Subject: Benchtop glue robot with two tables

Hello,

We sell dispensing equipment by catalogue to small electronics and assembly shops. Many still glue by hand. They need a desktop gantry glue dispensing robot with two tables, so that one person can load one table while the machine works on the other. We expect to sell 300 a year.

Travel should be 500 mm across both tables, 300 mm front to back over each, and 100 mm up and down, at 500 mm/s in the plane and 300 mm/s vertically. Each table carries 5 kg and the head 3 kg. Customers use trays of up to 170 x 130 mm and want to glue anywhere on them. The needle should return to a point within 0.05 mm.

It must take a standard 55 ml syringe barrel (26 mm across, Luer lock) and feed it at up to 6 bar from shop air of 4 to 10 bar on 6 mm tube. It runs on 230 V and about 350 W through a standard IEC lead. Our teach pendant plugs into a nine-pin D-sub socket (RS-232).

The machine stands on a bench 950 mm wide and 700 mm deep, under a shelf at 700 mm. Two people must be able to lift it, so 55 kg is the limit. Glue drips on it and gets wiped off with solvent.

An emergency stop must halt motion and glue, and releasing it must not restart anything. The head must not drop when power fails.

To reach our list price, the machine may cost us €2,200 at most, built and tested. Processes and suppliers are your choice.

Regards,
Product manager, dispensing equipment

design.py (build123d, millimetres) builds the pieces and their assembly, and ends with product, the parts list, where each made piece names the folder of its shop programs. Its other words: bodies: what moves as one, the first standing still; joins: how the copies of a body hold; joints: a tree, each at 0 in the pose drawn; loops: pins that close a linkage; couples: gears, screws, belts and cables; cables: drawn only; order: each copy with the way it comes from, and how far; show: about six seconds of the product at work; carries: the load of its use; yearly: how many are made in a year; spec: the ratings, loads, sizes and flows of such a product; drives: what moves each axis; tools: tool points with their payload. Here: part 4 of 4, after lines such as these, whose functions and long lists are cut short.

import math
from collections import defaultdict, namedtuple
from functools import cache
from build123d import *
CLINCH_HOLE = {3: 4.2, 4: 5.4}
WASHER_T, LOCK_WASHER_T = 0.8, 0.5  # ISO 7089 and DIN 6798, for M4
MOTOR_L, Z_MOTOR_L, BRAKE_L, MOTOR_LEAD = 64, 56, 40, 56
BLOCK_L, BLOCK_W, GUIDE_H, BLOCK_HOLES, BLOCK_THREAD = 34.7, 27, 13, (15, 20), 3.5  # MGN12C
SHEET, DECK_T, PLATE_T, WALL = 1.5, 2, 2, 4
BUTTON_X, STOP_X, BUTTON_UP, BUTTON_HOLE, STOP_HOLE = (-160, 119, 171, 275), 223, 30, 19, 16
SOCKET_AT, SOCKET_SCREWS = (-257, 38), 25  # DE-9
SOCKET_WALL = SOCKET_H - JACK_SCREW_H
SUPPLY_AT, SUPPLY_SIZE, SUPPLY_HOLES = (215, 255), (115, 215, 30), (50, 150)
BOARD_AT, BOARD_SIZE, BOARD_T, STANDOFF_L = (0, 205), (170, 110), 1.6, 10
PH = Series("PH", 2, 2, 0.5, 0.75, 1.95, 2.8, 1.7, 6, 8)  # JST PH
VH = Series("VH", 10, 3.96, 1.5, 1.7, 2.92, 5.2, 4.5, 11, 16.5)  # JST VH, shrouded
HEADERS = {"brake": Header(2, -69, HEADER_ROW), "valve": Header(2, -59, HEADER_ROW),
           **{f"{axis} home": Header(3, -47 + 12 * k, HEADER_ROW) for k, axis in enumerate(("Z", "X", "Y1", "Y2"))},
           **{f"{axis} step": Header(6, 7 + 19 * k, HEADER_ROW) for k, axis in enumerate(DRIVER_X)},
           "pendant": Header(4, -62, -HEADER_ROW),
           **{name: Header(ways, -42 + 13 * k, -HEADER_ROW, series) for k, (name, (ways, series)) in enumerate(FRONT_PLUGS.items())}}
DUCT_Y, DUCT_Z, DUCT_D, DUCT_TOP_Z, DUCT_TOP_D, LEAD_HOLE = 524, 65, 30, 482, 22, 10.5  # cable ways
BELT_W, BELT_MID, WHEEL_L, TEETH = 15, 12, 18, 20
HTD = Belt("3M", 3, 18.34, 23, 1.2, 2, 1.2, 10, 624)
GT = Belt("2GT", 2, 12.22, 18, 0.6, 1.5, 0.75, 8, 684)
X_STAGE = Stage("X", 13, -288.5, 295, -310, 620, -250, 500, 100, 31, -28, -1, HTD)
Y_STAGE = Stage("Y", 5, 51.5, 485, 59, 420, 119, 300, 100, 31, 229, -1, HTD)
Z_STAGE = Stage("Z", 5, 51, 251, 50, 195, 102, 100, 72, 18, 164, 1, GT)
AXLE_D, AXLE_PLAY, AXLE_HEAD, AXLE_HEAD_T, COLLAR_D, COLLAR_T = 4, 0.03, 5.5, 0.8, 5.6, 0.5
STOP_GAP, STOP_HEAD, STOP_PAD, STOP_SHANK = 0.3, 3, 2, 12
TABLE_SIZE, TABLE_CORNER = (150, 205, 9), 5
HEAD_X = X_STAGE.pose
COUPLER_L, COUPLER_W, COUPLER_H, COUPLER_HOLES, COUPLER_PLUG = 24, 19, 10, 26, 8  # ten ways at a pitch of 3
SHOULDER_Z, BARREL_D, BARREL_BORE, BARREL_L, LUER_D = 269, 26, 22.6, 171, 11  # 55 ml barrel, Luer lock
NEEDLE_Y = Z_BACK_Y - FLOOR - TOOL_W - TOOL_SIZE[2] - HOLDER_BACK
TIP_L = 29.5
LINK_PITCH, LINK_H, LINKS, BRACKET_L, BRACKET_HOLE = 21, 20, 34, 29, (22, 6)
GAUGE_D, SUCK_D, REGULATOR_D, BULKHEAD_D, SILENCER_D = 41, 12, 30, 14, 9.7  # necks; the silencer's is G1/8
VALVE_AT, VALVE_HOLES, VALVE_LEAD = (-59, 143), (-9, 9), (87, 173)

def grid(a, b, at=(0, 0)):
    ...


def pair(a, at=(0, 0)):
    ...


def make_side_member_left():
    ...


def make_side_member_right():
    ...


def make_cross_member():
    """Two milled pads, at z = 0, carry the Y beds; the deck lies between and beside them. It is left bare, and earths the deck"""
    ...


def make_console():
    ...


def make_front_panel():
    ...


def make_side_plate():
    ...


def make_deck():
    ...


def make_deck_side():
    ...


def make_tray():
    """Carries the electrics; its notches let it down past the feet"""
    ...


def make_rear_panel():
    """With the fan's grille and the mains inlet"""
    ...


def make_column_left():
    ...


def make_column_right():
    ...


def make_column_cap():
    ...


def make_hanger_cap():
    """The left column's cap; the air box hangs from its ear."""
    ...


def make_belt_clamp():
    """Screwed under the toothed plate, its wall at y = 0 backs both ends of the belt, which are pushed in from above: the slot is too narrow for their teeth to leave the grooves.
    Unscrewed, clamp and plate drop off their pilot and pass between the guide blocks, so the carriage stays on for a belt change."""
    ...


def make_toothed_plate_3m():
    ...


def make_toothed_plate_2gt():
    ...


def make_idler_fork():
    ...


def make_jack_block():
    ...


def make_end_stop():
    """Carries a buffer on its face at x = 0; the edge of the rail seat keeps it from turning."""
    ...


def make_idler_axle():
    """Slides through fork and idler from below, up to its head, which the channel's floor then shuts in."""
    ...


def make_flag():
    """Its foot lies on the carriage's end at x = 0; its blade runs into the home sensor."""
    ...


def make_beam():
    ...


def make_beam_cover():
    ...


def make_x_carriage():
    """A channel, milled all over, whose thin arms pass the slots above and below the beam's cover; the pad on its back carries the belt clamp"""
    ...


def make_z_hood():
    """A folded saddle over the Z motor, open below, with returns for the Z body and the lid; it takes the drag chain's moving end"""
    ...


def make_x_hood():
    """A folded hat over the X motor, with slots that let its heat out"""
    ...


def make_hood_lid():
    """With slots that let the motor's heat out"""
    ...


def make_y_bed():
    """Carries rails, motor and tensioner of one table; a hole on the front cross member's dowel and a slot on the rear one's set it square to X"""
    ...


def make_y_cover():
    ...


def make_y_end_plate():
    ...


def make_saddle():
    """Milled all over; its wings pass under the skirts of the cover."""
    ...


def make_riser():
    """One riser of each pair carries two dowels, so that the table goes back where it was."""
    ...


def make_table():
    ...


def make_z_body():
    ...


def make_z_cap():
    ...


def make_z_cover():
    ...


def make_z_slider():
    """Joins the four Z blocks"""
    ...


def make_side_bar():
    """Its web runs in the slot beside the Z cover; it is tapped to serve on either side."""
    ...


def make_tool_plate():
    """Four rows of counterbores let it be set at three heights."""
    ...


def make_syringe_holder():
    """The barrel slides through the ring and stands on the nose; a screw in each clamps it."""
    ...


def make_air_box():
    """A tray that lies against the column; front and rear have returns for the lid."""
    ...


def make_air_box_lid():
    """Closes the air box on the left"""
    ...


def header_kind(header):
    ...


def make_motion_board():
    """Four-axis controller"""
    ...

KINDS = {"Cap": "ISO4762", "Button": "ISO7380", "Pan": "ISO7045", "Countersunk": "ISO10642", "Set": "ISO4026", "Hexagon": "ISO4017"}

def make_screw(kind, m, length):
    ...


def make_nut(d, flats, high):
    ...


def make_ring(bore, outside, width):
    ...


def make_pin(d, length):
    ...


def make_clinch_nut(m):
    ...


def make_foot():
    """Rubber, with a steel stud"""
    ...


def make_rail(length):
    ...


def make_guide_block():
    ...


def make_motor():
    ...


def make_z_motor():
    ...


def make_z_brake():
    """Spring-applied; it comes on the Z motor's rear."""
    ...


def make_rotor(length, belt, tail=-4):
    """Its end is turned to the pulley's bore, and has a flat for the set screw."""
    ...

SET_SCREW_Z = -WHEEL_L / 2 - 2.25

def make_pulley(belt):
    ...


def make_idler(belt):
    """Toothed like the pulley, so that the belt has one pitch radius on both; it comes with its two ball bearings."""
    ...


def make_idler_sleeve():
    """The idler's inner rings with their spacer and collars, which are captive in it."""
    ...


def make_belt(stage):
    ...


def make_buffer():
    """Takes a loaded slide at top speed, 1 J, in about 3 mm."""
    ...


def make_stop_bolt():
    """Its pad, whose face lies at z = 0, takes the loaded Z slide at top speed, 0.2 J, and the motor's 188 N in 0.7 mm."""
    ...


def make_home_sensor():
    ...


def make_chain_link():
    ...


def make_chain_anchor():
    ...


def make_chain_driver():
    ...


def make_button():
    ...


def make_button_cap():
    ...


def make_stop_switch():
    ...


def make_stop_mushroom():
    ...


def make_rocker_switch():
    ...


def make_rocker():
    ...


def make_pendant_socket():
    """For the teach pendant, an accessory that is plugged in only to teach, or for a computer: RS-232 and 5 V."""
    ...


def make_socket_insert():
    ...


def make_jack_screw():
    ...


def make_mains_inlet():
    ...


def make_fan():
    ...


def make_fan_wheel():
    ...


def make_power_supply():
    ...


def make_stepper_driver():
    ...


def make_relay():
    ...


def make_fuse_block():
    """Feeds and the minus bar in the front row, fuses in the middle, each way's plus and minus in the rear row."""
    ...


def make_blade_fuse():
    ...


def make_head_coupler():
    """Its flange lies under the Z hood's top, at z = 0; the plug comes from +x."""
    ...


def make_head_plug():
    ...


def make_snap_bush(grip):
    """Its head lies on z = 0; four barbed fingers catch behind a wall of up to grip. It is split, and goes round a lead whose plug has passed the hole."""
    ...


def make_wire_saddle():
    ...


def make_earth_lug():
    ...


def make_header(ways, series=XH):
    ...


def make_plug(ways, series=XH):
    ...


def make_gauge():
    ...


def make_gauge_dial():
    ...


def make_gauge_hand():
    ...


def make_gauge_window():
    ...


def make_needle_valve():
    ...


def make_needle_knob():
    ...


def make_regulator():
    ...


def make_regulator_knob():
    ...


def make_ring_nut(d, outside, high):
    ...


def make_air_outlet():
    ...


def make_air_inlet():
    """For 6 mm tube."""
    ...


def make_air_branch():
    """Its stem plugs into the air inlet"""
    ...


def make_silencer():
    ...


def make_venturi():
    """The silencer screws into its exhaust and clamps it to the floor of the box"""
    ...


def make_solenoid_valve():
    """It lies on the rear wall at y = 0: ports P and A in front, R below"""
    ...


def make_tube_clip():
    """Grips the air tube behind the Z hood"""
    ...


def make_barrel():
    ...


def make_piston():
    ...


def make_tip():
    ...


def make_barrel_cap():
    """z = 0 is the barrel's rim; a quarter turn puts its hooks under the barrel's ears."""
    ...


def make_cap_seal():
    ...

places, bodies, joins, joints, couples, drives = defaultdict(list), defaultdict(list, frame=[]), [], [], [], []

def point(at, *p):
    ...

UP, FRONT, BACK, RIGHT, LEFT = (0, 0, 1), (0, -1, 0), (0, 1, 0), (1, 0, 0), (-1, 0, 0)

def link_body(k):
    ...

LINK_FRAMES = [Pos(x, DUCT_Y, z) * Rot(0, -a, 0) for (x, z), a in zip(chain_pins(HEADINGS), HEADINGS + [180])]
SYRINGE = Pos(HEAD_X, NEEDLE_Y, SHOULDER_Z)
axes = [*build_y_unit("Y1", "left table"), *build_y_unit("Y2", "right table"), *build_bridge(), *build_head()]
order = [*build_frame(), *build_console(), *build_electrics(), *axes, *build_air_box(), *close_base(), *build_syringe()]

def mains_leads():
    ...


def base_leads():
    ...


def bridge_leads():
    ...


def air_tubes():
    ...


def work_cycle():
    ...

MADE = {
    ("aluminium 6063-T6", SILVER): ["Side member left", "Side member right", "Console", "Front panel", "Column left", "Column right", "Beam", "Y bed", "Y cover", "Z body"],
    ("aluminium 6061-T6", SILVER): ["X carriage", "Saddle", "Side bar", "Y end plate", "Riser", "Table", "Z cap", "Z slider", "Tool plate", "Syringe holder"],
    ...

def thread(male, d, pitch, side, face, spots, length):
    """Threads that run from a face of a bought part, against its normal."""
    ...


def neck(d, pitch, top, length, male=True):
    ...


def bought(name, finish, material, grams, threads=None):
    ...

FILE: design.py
def all_pieces():
    pieces = {name: {"folder": name.lower().replace(" ", "_"), "material": material, "finish": finish} for (material, finish), names in MADE.items() for name in names}
    pieces.update({name: {"bought": f"{KINDS[name.split()[0]]} {name.split()[-1]}", "finish": "stainless steel"} for name in places if " screw M" in name})
    for name, standard in {"Nut M3": "ISO4032 M3", "Nut M4": "ISO4032 M4", "Washer M4": "ISO7089 M4", "Clinch nut M3": "CLINCH M3", "Clinch nut M4": "CLINCH M4", "Standoff": "STANDOFF M3x10",
                           "Earth stud": "STUD M4x12", **{f"Dowel {size}": f"ISO2338 {size}" for size in ("4x10", "5x12", "6x10")}}.items():
        pieces[name] = {"bought": standard}
    for stage in (X_STAGE, Y_STAGE, Z_STAGE):
        guide, length = f"linear guide MGN12C, rail {stage.rail_l} with two blocks", 2 * (stage.motor - stage.idler) + TEETH * stage.belt.pitch
        pieces[f"{stage.name} rail"] = bought(guide, "steel", "bearing steel 100Cr6", round(0.65 * stage.rail_l))
        pieces[f"{stage.name} block"] = bought(guide, "steel", "bearing steel 100Cr6", 34, thread(False, 3, 0.5, "+Z", GUIDE_H, grid(*BLOCK_HOLES), BLOCK_THREAD))
        pieces[f"{stage.name} belt"] = bought(f"open timing belt {stage.belt.name}-{BELT_W}, polyurethane with steel cords, cut to {length:g}", "black rubber", "TPU", round(0.012 * stage.belt.pitch * length))
    for belt in (HTD, GT):
        rim, idler = belt.flange_d / 2, f"toothed idler {belt.name}, {TEETH} teeth, with two ball bearings {belt.bearing}, spacer and collars, bore {AXLE_D}"
        pieces[f"Pulley {belt.name}"] = bought(f"timing pulley {belt.name}, {TEETH} teeth, bore {belt.bore}", "aluminium", "aluminium 6061-T6", 10,
                                               thread(False, 4, 0.7, "+X", rim, [(0, SET_SCREW_Z)], rim - belt.bore / 2))
        pieces[f"Idler {belt.name}"] = bought(idler, "aluminium", "aluminium 6061-T6", {HTD: 13, GT: 6}[belt])
        pieces[f"Idler sleeve {belt.name}"] = bought(idler, "steel", "bearing steel 100Cr6", 2)
    motor = "stepper motor NEMA 23, 57 x 64, 1.5 N m, 3 A, shaft 10 in bearings 6000 for 250 N radial, with socket"
    z_motor = "stepper motor NEMA 23, 57 x 56, 1.2 N m, 3 A, shaft 10 in bearings 6000 for 250 N radial, end 8, with spring-applied brake 1.2 N m, 24 V 4 W"
    coupler, valve = "keyed wire-to-wire connector with latch and flange, 10 ways, 5 A", "solenoid valve 3/2, 24 V 3 W, 0.8 MPa, for 4 mm tube, with socket"
    chain = "drag chain 15 x 20, R40, crossbars that snap open, with end brackets and strain-relief combs"
    button, stop = "metal push button 19 mm, 24 V 2 A", "emergency stop button 16 mm, twist release, 1 NC, 24 V 3 A"
    rocker, socket, fan = "rocker switch KCD4, two poles, 250 V 16 A", "D-sub socket DE-9, female", "fan 60 x 25, 24 V 2 W"
    gauge, needle, regulator = "panel pressure gauge 40 mm, 1 MPa", "panel needle valve for 4 mm tube", "relieving panel air regulator, neck M30, 0.02 to 0.6 MPa, knob stops at 0.6, with push-in elbows"
    cap = "syringe adapter cap for 30 to 55 ml, with O-ring"
    pieces.update({
        "Motor": bought(motor, "black paint", "steel", 680), "Rotor": bought(motor, "steel", "steel", 220),
        "Z motor": bought(z_motor, "black paint", "steel", 530), "Z rotor": bought(z_motor, "steel", "steel", 190), "Z brake": bought(z_motor, "dark grey paint", "steel", 380),
        "Motor plug": bought(motor, "white plastic", "PA6", 0.3), "Valve plug": bought(valve, "white plastic", "PA6", 0.3),
        "Head coupler": bought(coupler, "black plastic", "PA6 V0", 5, thread(False, 3, 0.5, "+Z", 0, [(0, k * COUPLER_HOLES / 2) for k in (-1, 1)], (LINK_H - COUPLER_H) / 2)),
        "Head plug": bought(coupler, "black plastic", "PA6 V0", 3),
        "Stop bolt": bought("stopper bolt M3 x 12, with a polyurethane pad 8 x 2, 90 Shore A", "steel", "steel", 2, neck(3, 0.5, -STOP_PAD - STOP_HEAD, STOP_SHANK)),
        "Buffer": bought("polyurethane buffer 8 x 8, 90 Shore A, steel stud M3 x 6", "black rubber", "TPU", 1, neck(3, 0.5, 0, 6)),
        "Home sensor": bought("slotted optical sensor, 5 mm gap, NPN, 24 V 15 mA", "black plastic", "PBT-GF30", 5),
        "Foot": bought("rubber foot 30 x 15, steel stud M8 x 20", "black rubber", "rubber", 30, neck(8, 1.25, 20, 20)),
        "Chain link": bought(chain, "black plastic", "PA6-GF30", 5), "Chain anchor": bought(chain, "black plastic", "PA6-GF30", 6),
        "Chain driver": bought(chain, "black plastic", "PA6-GF30", 6),
        "Button": bought(button, "stainless steel", "stainless steel 304", 18, neck(BUTTON_HOLE, 1, 0, 18)), "Button cap": bought(button, "stainless steel", "stainless steel 304", 3),
        "Button nut": bought("panel nut M19 x 1", "steel", "brass C360", 3, neck(BUTTON_HOLE, 1, 3, 3, False)),
        "Stop switch": bought(stop, "yellow plastic", "PA6", 12, neck(STOP_HOLE, 1, 0, 14)), "Stop mushroom": bought(stop, "#d8232a plastic", "PC", 6),
        "Stop nut": bought("panel nut M16 x 1", "black plastic", "PA6", 1, neck(STOP_HOLE, 1, 4, 4, False)),
        "Rocker switch": bought(rocker, "black plastic", "PA6 V0", 12), "Rocker": bought(rocker, "#c8201c plastic", "PC V0", 2),
        "Pendant socket": bought(socket, "steel", "steel", 6, thread(False, 2.85, 0.635, "+Z", -SOCKET_WALL, pair(SOCKET_SCREWS), 3)),
        "Socket insert": bought(socket, "#2a9fc9 plastic", "PBT-GF30", 1),
        "Jack screw": bought("D-sub jack screw 4-40 UNC", "steel", "brass C360", 1, neck(2.85, 0.635, 0, 6)),
        "Mains inlet": bought("mains inlet IEC 60320 C14 with fuse, 250 V T5A", "black plastic", "PA6 V0", 20),
        "Fan": bought(fan, "black plastic", "PBT-GF30", 40), "Fan wheel": bought(fan, "black plastic", "PBT-GF30", 20),
        "Power supply": bought("enclosed power supply LRS-350-24, 115 or 230 V to 24 V 14.6 A", "aluminium", "aluminium 5052-H32", 760, thread(False, 4, 0.7, "-Z", 0, grid(*SUPPLY_HOLES), 3)),
        "Stepper driver": bought("microstep driver DM542E, 20 to 50 V, 4.2 A, with enable input and alarm output", "dark grey paint", "aluminium 6063-T6", 280),
        "Relay": bought("flange power relay, coil 24 V 1.7 W, contact 30 A with a tungsten pre-contact for inrush", "black plastic", "PBT-GF30", 85),
        "Fuse block": bought("blade fuse block, 6 ways, 2 feeds and minus bar, 30 A", "grey plastic", "PA6 V0", 90),
        **{f"Fuse {amps} A": bought(f"mini blade fuse 32 V {amps} A", f"{colour} plastic", "PA6", 0.5) for amps, colour in ((1, "black"), (2, "grey"), (5, "#c8a060"))},
        **{f"Snap bush {grip}": bought(f"split snap-in cable bush for a hole of {LEAD_HOLE}, walls to {grip}", "black plastic", "PA6", 0.3) for grip in (DECK_T, WALL)},
        "Wire saddle": bought("self-adhesive wire saddle 27 x 31", "white plastic", "PA6", 2),
        "Lock washer": bought("serrated lock washer DIN 6798 A 4.3", "zinc steel", "spring steel", 0.14),
        "Earth lug": bought("ring terminal M4", "brass", "copper", 1),
        "Gauge": bought(gauge, "chrome", "steel", 55, neck(GAUGE_D, 1, 0, 25)), "Gauge dial": bought(gauge, "white paint", "aluminium 5052-H32", 3),
        "Gauge hand": bought(gauge, "black paint", "aluminium 5052-H32", 0.1), "Gauge window": bought(gauge, "clear", "PC", 1),
        "Gauge nut": bought("ring nut M41 x 1", "steel", "steel", 10, neck(GAUGE_D, 1, 5, 5, False)),
        "Needle valve": bought(needle, "steel", "brass C360", 35, neck(SUCK_D, 1, 7.5, 9)), "Needle knob": bought(needle, "black plastic", "ABS", 2),
        "Needle valve nut": bought("panel nut M12 x 1", "steel", "brass C360", 2, neck(SUCK_D, 1, 4, 4, False)),
        "Regulator": bought(regulator, "grey paint", "aluminium A380", 190, neck(REGULATOR_D, 1.5, 7.5, 9)), "Regulator knob": bought(regulator, "#58aef5 plastic", "acetal (POM)", 12),
        "Regulator nut": bought("ring nut M30 x 1.5", "#58aef5 plastic", "acetal (POM)", 4, neck(REGULATOR_D, 1.5, 7, 7, False)),
        "Air outlet": bought("bulkhead push-in union for 4 mm tube, M14 x 1", "chrome", "brass C360", 22, neck(BULKHEAD_D, 1, 0, 16)),
        "Air inlet": bought("bulkhead push-in union for 6 mm tube, M14 x 1", "chrome", "brass C360", 22, neck(BULKHEAD_D, 1, 0, 16)),
        "Air branch": bought("plug-in Y fitting, stem 6 to two 4 mm tubes", "black plastic", "PBT-GF30", 4),
        "Bulkhead nut": bought("panel nut M14 x 1", "steel", "brass C360", 3, neck(BULKHEAD_D, 1, 4, 4, False)),
        "Silencer": bought("flat air silencer G1/8", "steel", "brass C360", 7, neck(SILENCER_D, 0.907, 0, 8)),
        "Venturi": bought("vacuum ejector, nozzle 0.5, for 4 mm tube", "aluminium", "aluminium 6061-T6", 30, neck(SILENCER_D, 0.907, 9, 9, False)),
        "Solenoid valve": bought(valve, "black plastic", "aluminium A380", 120, thread(False, 3, 0.5, "+Y", 0, [(0, z) for z in VALVE_HOLES], 6)),
        "Tube clip": bought("screw-on clip for 4 mm tube", "white plastic", "PA6", 1),
        "Barrel": bought("dispensing barrel 55 ml, Luer lock", "#f0f3f3 plastic", "PP", 18, neck(7.8, 2.5, -2, 7, False)),
        "Piston": bought("dispensing barrel 55 ml, Luer lock", "white plastic", "HDPE", 2),
        "Tip": bought("tapered dispensing tip 20 G, Luer lock", "#d9b84a plastic", "HDPE", 0.4, neck(7.8, 2.5, -2, 7)),
        "Barrel cap": bought(cap, "#1fa268 plastic", "acetal (POM)", 12), "Cap seal": bought(cap, "black rubber", "rubber NBR", 0.3),
    })
    for header in HEADERS.values():
        connector = f"connector JST {header.series.name}, {header.ways} ways, {header.series.amps} A"
        pieces.update({f"{half} {header_kind(header)}": bought(connector, "white plastic", "PA6", 0.3) for half in ("Header", "Plug")})
    return pieces


if __name__ == "__main__":
    assembly = Compound(children=[
        places["Side member left"][0] * make_side_member_left(),  # Side member left-1
        places["Side member right"][0] * make_side_member_right(),  # Side member right-1
        places["Console"][0] * make_console(),  # Console-1
        places["Front panel"][0] * make_front_panel(),  # Front panel-1
        places["Column left"][0] * make_column_left(),  # Column left-1
        places["Column right"][0] * make_column_right(),  # Column right-1
        places["Beam"][0] * make_beam(),  # Beam-1
        places["X carriage"][0] * make_x_carriage(),  # X carriage-1
        places["Z hood"][0] * make_z_hood(),  # Z hood-1
        *[at * make_y_bed() for at in places["Y bed"]],  # Y bed
        *[at * make_y_cover() for at in places["Y cover"]],  # Y cover
        *[at * make_saddle() for at in places["Saddle"]],  # Saddle
        places["Z body"][0] * make_z_body(),  # Z body-1
        *[at * make_side_bar() for at in places["Side bar"]],  # Side bar
        *[at * make_y_end_plate() for at in places["Y end plate"]],  # Y end plate
        *[at * make_riser() for at in places["Riser"]],  # Riser
        *[at * make_table() for at in places["Table"]],  # Table
        *[at * make_z_cap() for at in places["Z cap"]],  # Z cap
        places["Z slider"][0] * make_z_slider(),  # Z slider-1
        places["Tool plate"][0] * make_tool_plate(),  # Tool plate-1
        places["Syringe holder"][0] * make_syringe_holder(),  # Syringe holder-1
        *[at * make_cross_member() for at in places["Cross member"]],  # Cross member
        *[at * make_belt_clamp() for at in places["Belt clamp"]],  # Belt clamp
        *[at * make_toothed_plate_3m() for at in places["Toothed plate 3M"]],  # Toothed plate 3M
        places["Toothed plate 2GT"][0] * make_toothed_plate_2gt(),  # Toothed plate 2GT-1
        *[at * make_idler_fork() for at in places["Idler fork"]],  # Idler fork
        *[at * make_jack_block() for at in places["Jack block"]],  # Jack block
        *[at * make_end_stop() for at in places["End stop"]],  # End stop
        *[at * make_idler_axle() for at in places["Idler axle"]],  # Idler axle
        *[at * make_side_plate() for at in places["Side plate"]],  # Side plate
        places["Beam cover"][0] * make_beam_cover(),  # Beam cover-1
        places["Column cap"][0] * make_column_cap(),  # Column cap-1
        places["Hanger cap"][0] * make_hanger_cap(),  # Hanger cap-1
        places["Z cover"][0] * make_z_cover(),  # Z cover-1
        places["Hood lid"][0] * make_hood_lid(),  # Hood lid-1
        places["X hood"][0] * make_x_hood(),  # X hood-1
        places["Deck"][0] * make_deck(),  # Deck-1
        *[at * make_deck_side() for at in places["Deck side"]],  # Deck side
        *[at * make_flag() for at in places["Flag"]],  # Flag
        places["Rear panel"][0] * make_rear_panel(),  # Rear panel-1
        places["Air box"][0] * make_air_box(),  # Air box-1
        places["Air box lid"][0] * make_air_box_lid(),  # Air box lid-1
        places["Tray"][0] * make_tray(),  # Tray-1
        places["Motion board"][0] * make_motion_board(),  # Motion board-1
        *[at * make_screw("Cap", 6, 16) for at in places["Cap screw M6x16"]],  # Cap screw M6x16
        *[at * make_screw("Cap", 3, 10) for at in places["Cap screw M3x10"]],  # Cap screw M3x10
        *[at * make_screw("Set", 4, 4) for at in places["Set screw M4x4"]],  # Set screw M4x4
        *[at * make_screw("Cap", 4, 12) for at in places["Cap screw M4x12"]],  # Cap screw M4x12
        *[at * make_screw("Cap", 4, 16) for at in places["Cap screw M4x16"]],  # Cap screw M4x16
        *[at * make_screw("Countersunk", 3, 8) for at in places["Countersunk screw M3x8"]],  # Countersunk screw M3x8
        *[at * make_screw("Countersunk", 4, 16) for at in places["Countersunk screw M4x16"]],  # Countersunk screw M4x16
        *[at * make_screw("Hexagon", 4, 20) for at in places["Hexagon screw M4x20"]],  # Hexagon screw M4x20
        *[at * make_screw("Cap", 3, 6) for at in places["Cap screw M3x6"]],  # Cap screw M3x6
        *[at * make_screw("Countersunk", 4, 12) for at in places["Countersunk screw M4x12"]],  # Countersunk screw M4x12
        *[at * make_screw("Countersunk", 3, 10) for at in places["Countersunk screw M3x10"]],  # Countersunk screw M3x10
        *[at * make_screw("Pan", 4, 12) for at in places["Pan screw M4x12"]],  # Pan screw M4x12
        *[at * make_screw("Pan", 3, 12) for at in places["Pan screw M3x12"]],  # Pan screw M3x12
        *[at * make_screw("Cap", 6, 12) for at in places["Cap screw M6x12"]],  # Cap screw M6x12
        *[at * make_screw("Cap", 3, 8) for at in places["Cap screw M3x8"]],  # Cap screw M3x8
        *[at * make_screw("Countersunk", 3, 20) for at in places["Countersunk screw M3x20"]],  # Countersunk screw M3x20
        *[at * make_screw("Button", 4, 8) for at in places["Button screw M4x8"]],  # Button screw M4x8
        *[at * make_screw("Pan", 4, 10) for at in places["Pan screw M4x10"]],  # Pan screw M4x10
        *[at * make_screw("Countersunk", 4, 10) for at in places["Countersunk screw M4x10"]],  # Countersunk screw M4x10
        *[at * make_screw("Button", 3, 6) for at in places["Button screw M3x6"]],  # Button screw M3x6
        *[at * make_screw("Button", 3, 8) for at in places["Button screw M3x8"]],  # Button screw M3x8
        *[at * make_screw("Pan", 3, 8) for at in places["Pan screw M3x8"]],  # Pan screw M3x8
        *[at * make_screw("Cap", 5, 10) for at in places["Cap screw M5x10"]],  # Cap screw M5x10
        *[at * make_screw("Button", 4, 6) for at in places["Button screw M4x6"]],  # Button screw M4x6
        *[at * make_screw("Button", 4, 30) for at in places["Button screw M4x30"]],  # Button screw M4x30
        *[at * make_screw("Button", 4, 5) for at in places["Button screw M4x5"]],  # Button screw M4x5
        places["Pan screw M4x8"][0] * make_screw("Pan", 4, 8),  # Pan screw M4x8-1
        *[at * make_nut(3, 5.5, 2.4) for at in places["Nut M3"]],  # Nut M3
        *[at * make_nut(4, 7, 3.2) for at in places["Nut M4"]],  # Nut M4
        *[at * make_ring(4.3, 9, WASHER_T) for at in places["Washer M4"]],  # Washer M4
        *[at * make_clinch_nut(3) for at in places["Clinch nut M3"]],  # Clinch nut M3
        *[at * make_clinch_nut(4) for at in places["Clinch nut M4"]],  # Clinch nut M4
        *[at * make_ring(3, CLINCH_HOLE[3], STANDOFF_L) for at in places["Standoff"]],  # Standoff
        *[at * make_pin(4, 12) for at in places["Earth stud"]],  # Earth stud
        *[at * make_pin(4, 10) for at in places["Dowel 4x10"]],  # Dowel 4x10
        *[at * make_pin(5, 12) for at in places["Dowel 5x12"]],  # Dowel 5x12
        *[at * make_pin(6, 10) for at in places["Dowel 6x10"]],  # Dowel 6x10
        *[at * make_idler(HTD) for at in places["Idler 3M"]],  # Idler 3M
        *[at * make_idler_sleeve() for at in places["Idler sleeve 3M"]],  # Idler sleeve 3M
        places["Idler 2GT"][0] * make_idler(GT),  # Idler 2GT-1
        places["Idler sleeve 2GT"][0] * make_idler_sleeve(),  # Idler sleeve 2GT-1
        *[at * make_rail(X_STAGE.rail_l) for at in places["X rail"]],  # X rail
        *[at * make_guide_block() for at in places["X block"]],  # X block
        places["X belt"][0] * make_belt(X_STAGE),  # X belt-1
        *[at * make_rail(Y_STAGE.rail_l) for at in places["Y rail"]],  # Y rail
        *[at * make_guide_block() for at in places["Y block"]],  # Y block
        *[at * make_belt(Y_STAGE) for at in places["Y belt"]],  # Y belt
        *[at * make_rail(Z_STAGE.rail_l) for at in places["Z rail"]],  # Z rail
        *[at * make_guide_block() for at in places["Z block"]],  # Z block
        places["Z belt"][0] * make_belt(Z_STAGE),  # Z belt-1
        *[at * make_pulley(HTD) for at in places["Pulley 3M"]],  # Pulley 3M
        places["Pulley 2GT"][0] * make_pulley(GT),  # Pulley 2GT-1
        *[at * make_motor() for at in places["Motor"]],  # Motor
        *[at * make_rotor(MOTOR_L, HTD) for at in places["Rotor"]],  # Rotor
        places["Z motor"][0] * make_z_motor(),  # Z motor-1
        places["Z rotor"][0] * make_rotor(Z_MOTOR_L, GT, 22),  # Z rotor-1
        places["Z brake"][0] * make_z_brake(),  # Z brake-1
        *[at * make_plug(4) for at in places["Motor plug"]],  # Motor plug
        places["Valve plug"][0] * make_plug(2),  # Valve plug-1
        places["Head coupler"][0] * make_head_coupler(),  # Head coupler-1
        places["Head plug"][0] * make_head_plug(),  # Head plug-1
        places["Stop bolt"][0] * make_stop_bolt(),  # Stop bolt-1
        *[at * make_buffer() for at in places["Buffer"]],  # Buffer
        *[at * make_home_sensor() for at in places["Home sensor"]],  # Home sensor
        *[at * make_foot() for at in places["Foot"]],  # Foot
        *[at * make_chain_link() for at in places["Chain link"]],  # Chain link
        places["Chain anchor"][0] * make_chain_anchor(),  # Chain anchor-1
        places["Chain driver"][0] * make_chain_driver(),  # Chain driver-1
        *[at * make_button() for at in places["Button"]],  # Button
        *[at * make_button_cap() for at in places["Button cap"]],  # Button cap
        *[at * make_nut(BUTTON_HOLE, 22, 3) for at in places["Button nut"]],  # Button nut
        places["Stop switch"][0] * make_stop_switch(),  # Stop switch-1
        places["Stop mushroom"][0] * make_stop_mushroom(),  # Stop mushroom-1
        places["Stop nut"][0] * make_nut(STOP_HOLE, 20, 4),  # Stop nut-1
        places["Rocker switch"][0] * make_rocker_switch(),  # Rocker switch-1
        places["Rocker"][0] * make_rocker(),  # Rocker-1
        places["Pendant socket"][0] * make_pendant_socket(),  # Pendant socket-1
        places["Socket insert"][0] * make_socket_insert(),  # Socket insert-1
        *[at * make_jack_screw() for at in places["Jack screw"]],  # Jack screw
        places["Mains inlet"][0] * make_mains_inlet(),  # Mains inlet-1
        places["Fan"][0] * make_fan(),  # Fan-1
        places["Fan wheel"][0] * make_fan_wheel(),  # Fan wheel-1
        places["Power supply"][0] * make_power_supply(),  # Power supply-1
        *[at * make_stepper_driver() for at in places["Stepper driver"]],  # Stepper driver
        places["Relay"][0] * make_relay(),  # Relay-1
        places["Fuse block"][0] * make_fuse_block(),  # Fuse block-1
        places["Fuse 1 A"][0] * make_blade_fuse(),  # Fuse 1 A-1
        places["Fuse 2 A"][0] * make_blade_fuse(),  # Fuse 2 A-1
        *[at * make_blade_fuse() for at in places["Fuse 5 A"]],  # Fuse 5 A
        places["Snap bush 2"][0] * make_snap_bush(DECK_T),  # Snap bush 2-1
        *[at * make_snap_bush(WALL) for at in places["Snap bush 4"]],  # Snap bush 4
        *[at * make_wire_saddle() for at in places["Wire saddle"]],  # Wire saddle
        *[at * make_ring(4.3, 8, LOCK_WASHER_T) for at in places["Lock washer"]],  # Lock washer
        *[at * make_earth_lug() for at in places["Earth lug"]],  # Earth lug
        places["Gauge"][0] * make_gauge(),  # Gauge-1
        places["Gauge dial"][0] * make_gauge_dial(),  # Gauge dial-1
        places["Gauge hand"][0] * make_gauge_hand(),  # Gauge hand-1
        places["Gauge window"][0] * make_gauge_window(),  # Gauge window-1
        places["Gauge nut"][0] * make_ring_nut(GAUGE_D, 47, 5),  # Gauge nut-1
        places["Needle valve"][0] * make_needle_valve(),  # Needle valve-1
        places["Needle knob"][0] * make_needle_knob(),  # Needle knob-1
        places["Needle valve nut"][0] * make_nut(SUCK_D, 15, 4),  # Needle valve nut-1
        places["Regulator"][0] * make_regulator(),  # Regulator-1
        places["Regulator knob"][0] * make_regulator_knob(),  # Regulator knob-1
        places["Regulator nut"][0] * make_ring_nut(REGULATOR_D, 38, 7),  # Regulator nut-1
        places["Air outlet"][0] * make_air_outlet(),  # Air outlet-1
        places["Air inlet"][0] * make_air_inlet(),  # Air inlet-1
        places["Air branch"][0] * make_air_branch(),  # Air branch-1
        *[at * make_nut(BULKHEAD_D, 17, 4) for at in places["Bulkhead nut"]],  # Bulkhead nut
        places["Silencer"][0] * make_silencer(),  # Silencer-1
        places["Venturi"][0] * make_venturi(),  # Venturi-1
        places["Solenoid valve"][0] * make_solenoid_valve(),  # Solenoid valve-1
        places["Tube clip"][0] * make_tube_clip(),  # Tube clip-1
        places["Barrel"][0] * make_barrel(),  # Barrel-1
        places["Piston"][0] * make_piston(),  # Piston-1
        places["Tip"][0] * make_tip(),  # Tip-1
        places["Barrel cap"][0] * make_barrel_cap(),  # Barrel cap-1
        places["Cap seal"][0] * make_cap_seal(),  # Cap seal-1
        *[at * make_header(2) for at in places["Header 2 way"]],  # Header 2 way
        *[at * make_plug(2) for at in places["Plug 2 way"]],  # Plug 2 way
        *[at * make_header(3) for at in places["Header 3 way"]],  # Header 3 way
        *[at * make_plug(3) for at in places["Plug 3 way"]],  # Plug 3 way
        places["Header 4 way"][0] * make_header(4),  # Header 4 way-1
        places["Plug 4 way"][0] * make_plug(4),  # Plug 4 way-1
        places["Header 5 way"][0] * make_header(5),  # Header 5 way-1
        places["Plug 5 way"][0] * make_plug(5),  # Plug 5 way-1
        *[at * make_header(6) for at in places["Header 6 way"]],  # Header 6 way
        *[at * make_plug(6) for at in places["Plug 6 way"]],  # Plug 6 way
        places["Header PH 2 way"][0] * make_header(2, PH),  # Header PH 2 way-1
        places["Plug PH 2 way"][0] * make_plug(2, PH),  # Plug PH 2 way-1
        *[at * make_header(2, VH) for at in places["Header VH 2 way"]],  # Header VH 2 way
        *[at * make_plug(2, VH) for at in places["Plug VH 2 way"]],  # Plug VH 2 way
    ])

product = {
    "name": "Desktop gantry glue dispensing robot with two tables",
    "yearly": 300,
    "pieces": all_pieces(),
    "bodies": dict(bodies),
    "joins": joins,
    "joints": joints,
    "couples": couples,
    "loops": [{"between": [link_body(LINKS - 1), "head"], "at": list(LINK_FRAMES[-1].position), "axis": BACK}],
    "drives": drives,
    "tools": [{"on": "Tool plate-1", "at": [HEAD_X, NEEDLE_Y, SHOULDER_Z - TIP_L], "payload_kg": 3},
              *[{"on": f"Table-{k + 1}", "at": list(point(at, 0, 0, TABLE_SIZE[2])), "payload_kg": 5} for k, at in enumerate(places["Table"])]],
    "carries": [{"on": ["Table-1"], "newtons": 50}, {"on": ["Table-2"], "newtons": 50}, {"on": ["Tool plate-1"], "newtons": 30}],
    # Rails
    #   mains, 230 V 3.4 A at full load: inlet with its T5A fuse, both poles of the rocker, supply (brown, blue, 1 mm2, on fully insulated locking receptacles)
    #   earth, 1 mm2: from the inlet to a stud of its own on the tray; from the tray's rear stud to the rear panel and the rear cross member, which is bare and carries the
    #     deck's screws and the side members'; from its front stud to the front panel, the console and the supply. Deck and side plates have serrated washers under their screws
    #   24 V, 14.6 A, from the supply (2.5 mm2): the fuse block's first feed, and through the relay's contact its second
    #   24 V, fuse 2 A: motion board (0.8 A, 2 x 0.33 mm2), with fan, sensors, relay coil, valve and brake
    #   24 V switched, 12 A at most: four drivers (3 A each, fuse 5 A, 2 x 0.75 mm2), and the board's header "switched", which only measures it (fuse 1 A, 2 x 0.33 mm2)
    #   5 V 1 A and 3.3 V 0.2 A: made on the board, for the drivers' inputs and the logic
    # Loads and inputs
    #   X motor: its driver, 4 x 0.33 mm2 from its plug down the right column.  Y1 and Y2 motors: their drivers, 4 x 0.33 mm2 from their plugs inside the base
    #   Z motor: its driver, 4 x 0.33 mm2 through left column, drag chain and head plug.  Z brake: board header "brake", two cores beside it
    #   drivers: headers "X step" to "Z step", six cores each: 5 V, step, direction, enable and the two poles of the alarm contact
    #   home sensors: board headers "X home" (left column), "Y1 home", "Y2 home" (through the beds), "Z home" (drag chain and head plug), three cores each
    #   solenoid valve: header "valve", through the left column to its plug.  Fan: header "fan".  Buttons: headers "button 1" to "button 4".  Socket: header "pendant"
    # Stop circuit
    #   the stop button (header "stop") feeds brake, valve and the relay's coil (header "coil"): pressed, it sets the brake and vents the syringe at once, and 0.1 s later
    #     the relay drops and the drivers are disabled, so a welded contact leaves no torque; the board sees that on the switched rail and refuses to start
    #   the coil holds itself: after a stop or at power-up the drivers stay dead until the home button is pressed
    #   the brake's switch is driven through the Z driver's alarm contact: if that driver trips or loses its feed, the brake sets without the program
    # Air, 0.4 to 1 MPa: inlet, regulator (0.6 MPa at most), gauge and valve port P; inlet, needle valve, venturi; venturi's suction to port R; port A to the syringe
    "cables": mains_leads() + base_leads() + bridge_leads() + air_tubes(),
    "order": order,
    "show": work_cycle(),
    "spec": {"grams": 48000,
             "size": [830, 580, 610], "volts": 230, "watts": 350,
             "flows": [{"of": "glue", "bar": 6, "in": list(SYRINGE.position), "out": list(point(SYRINGE, 0, 0, 2 - TIP_L)), "bore": 0.5}]},
}
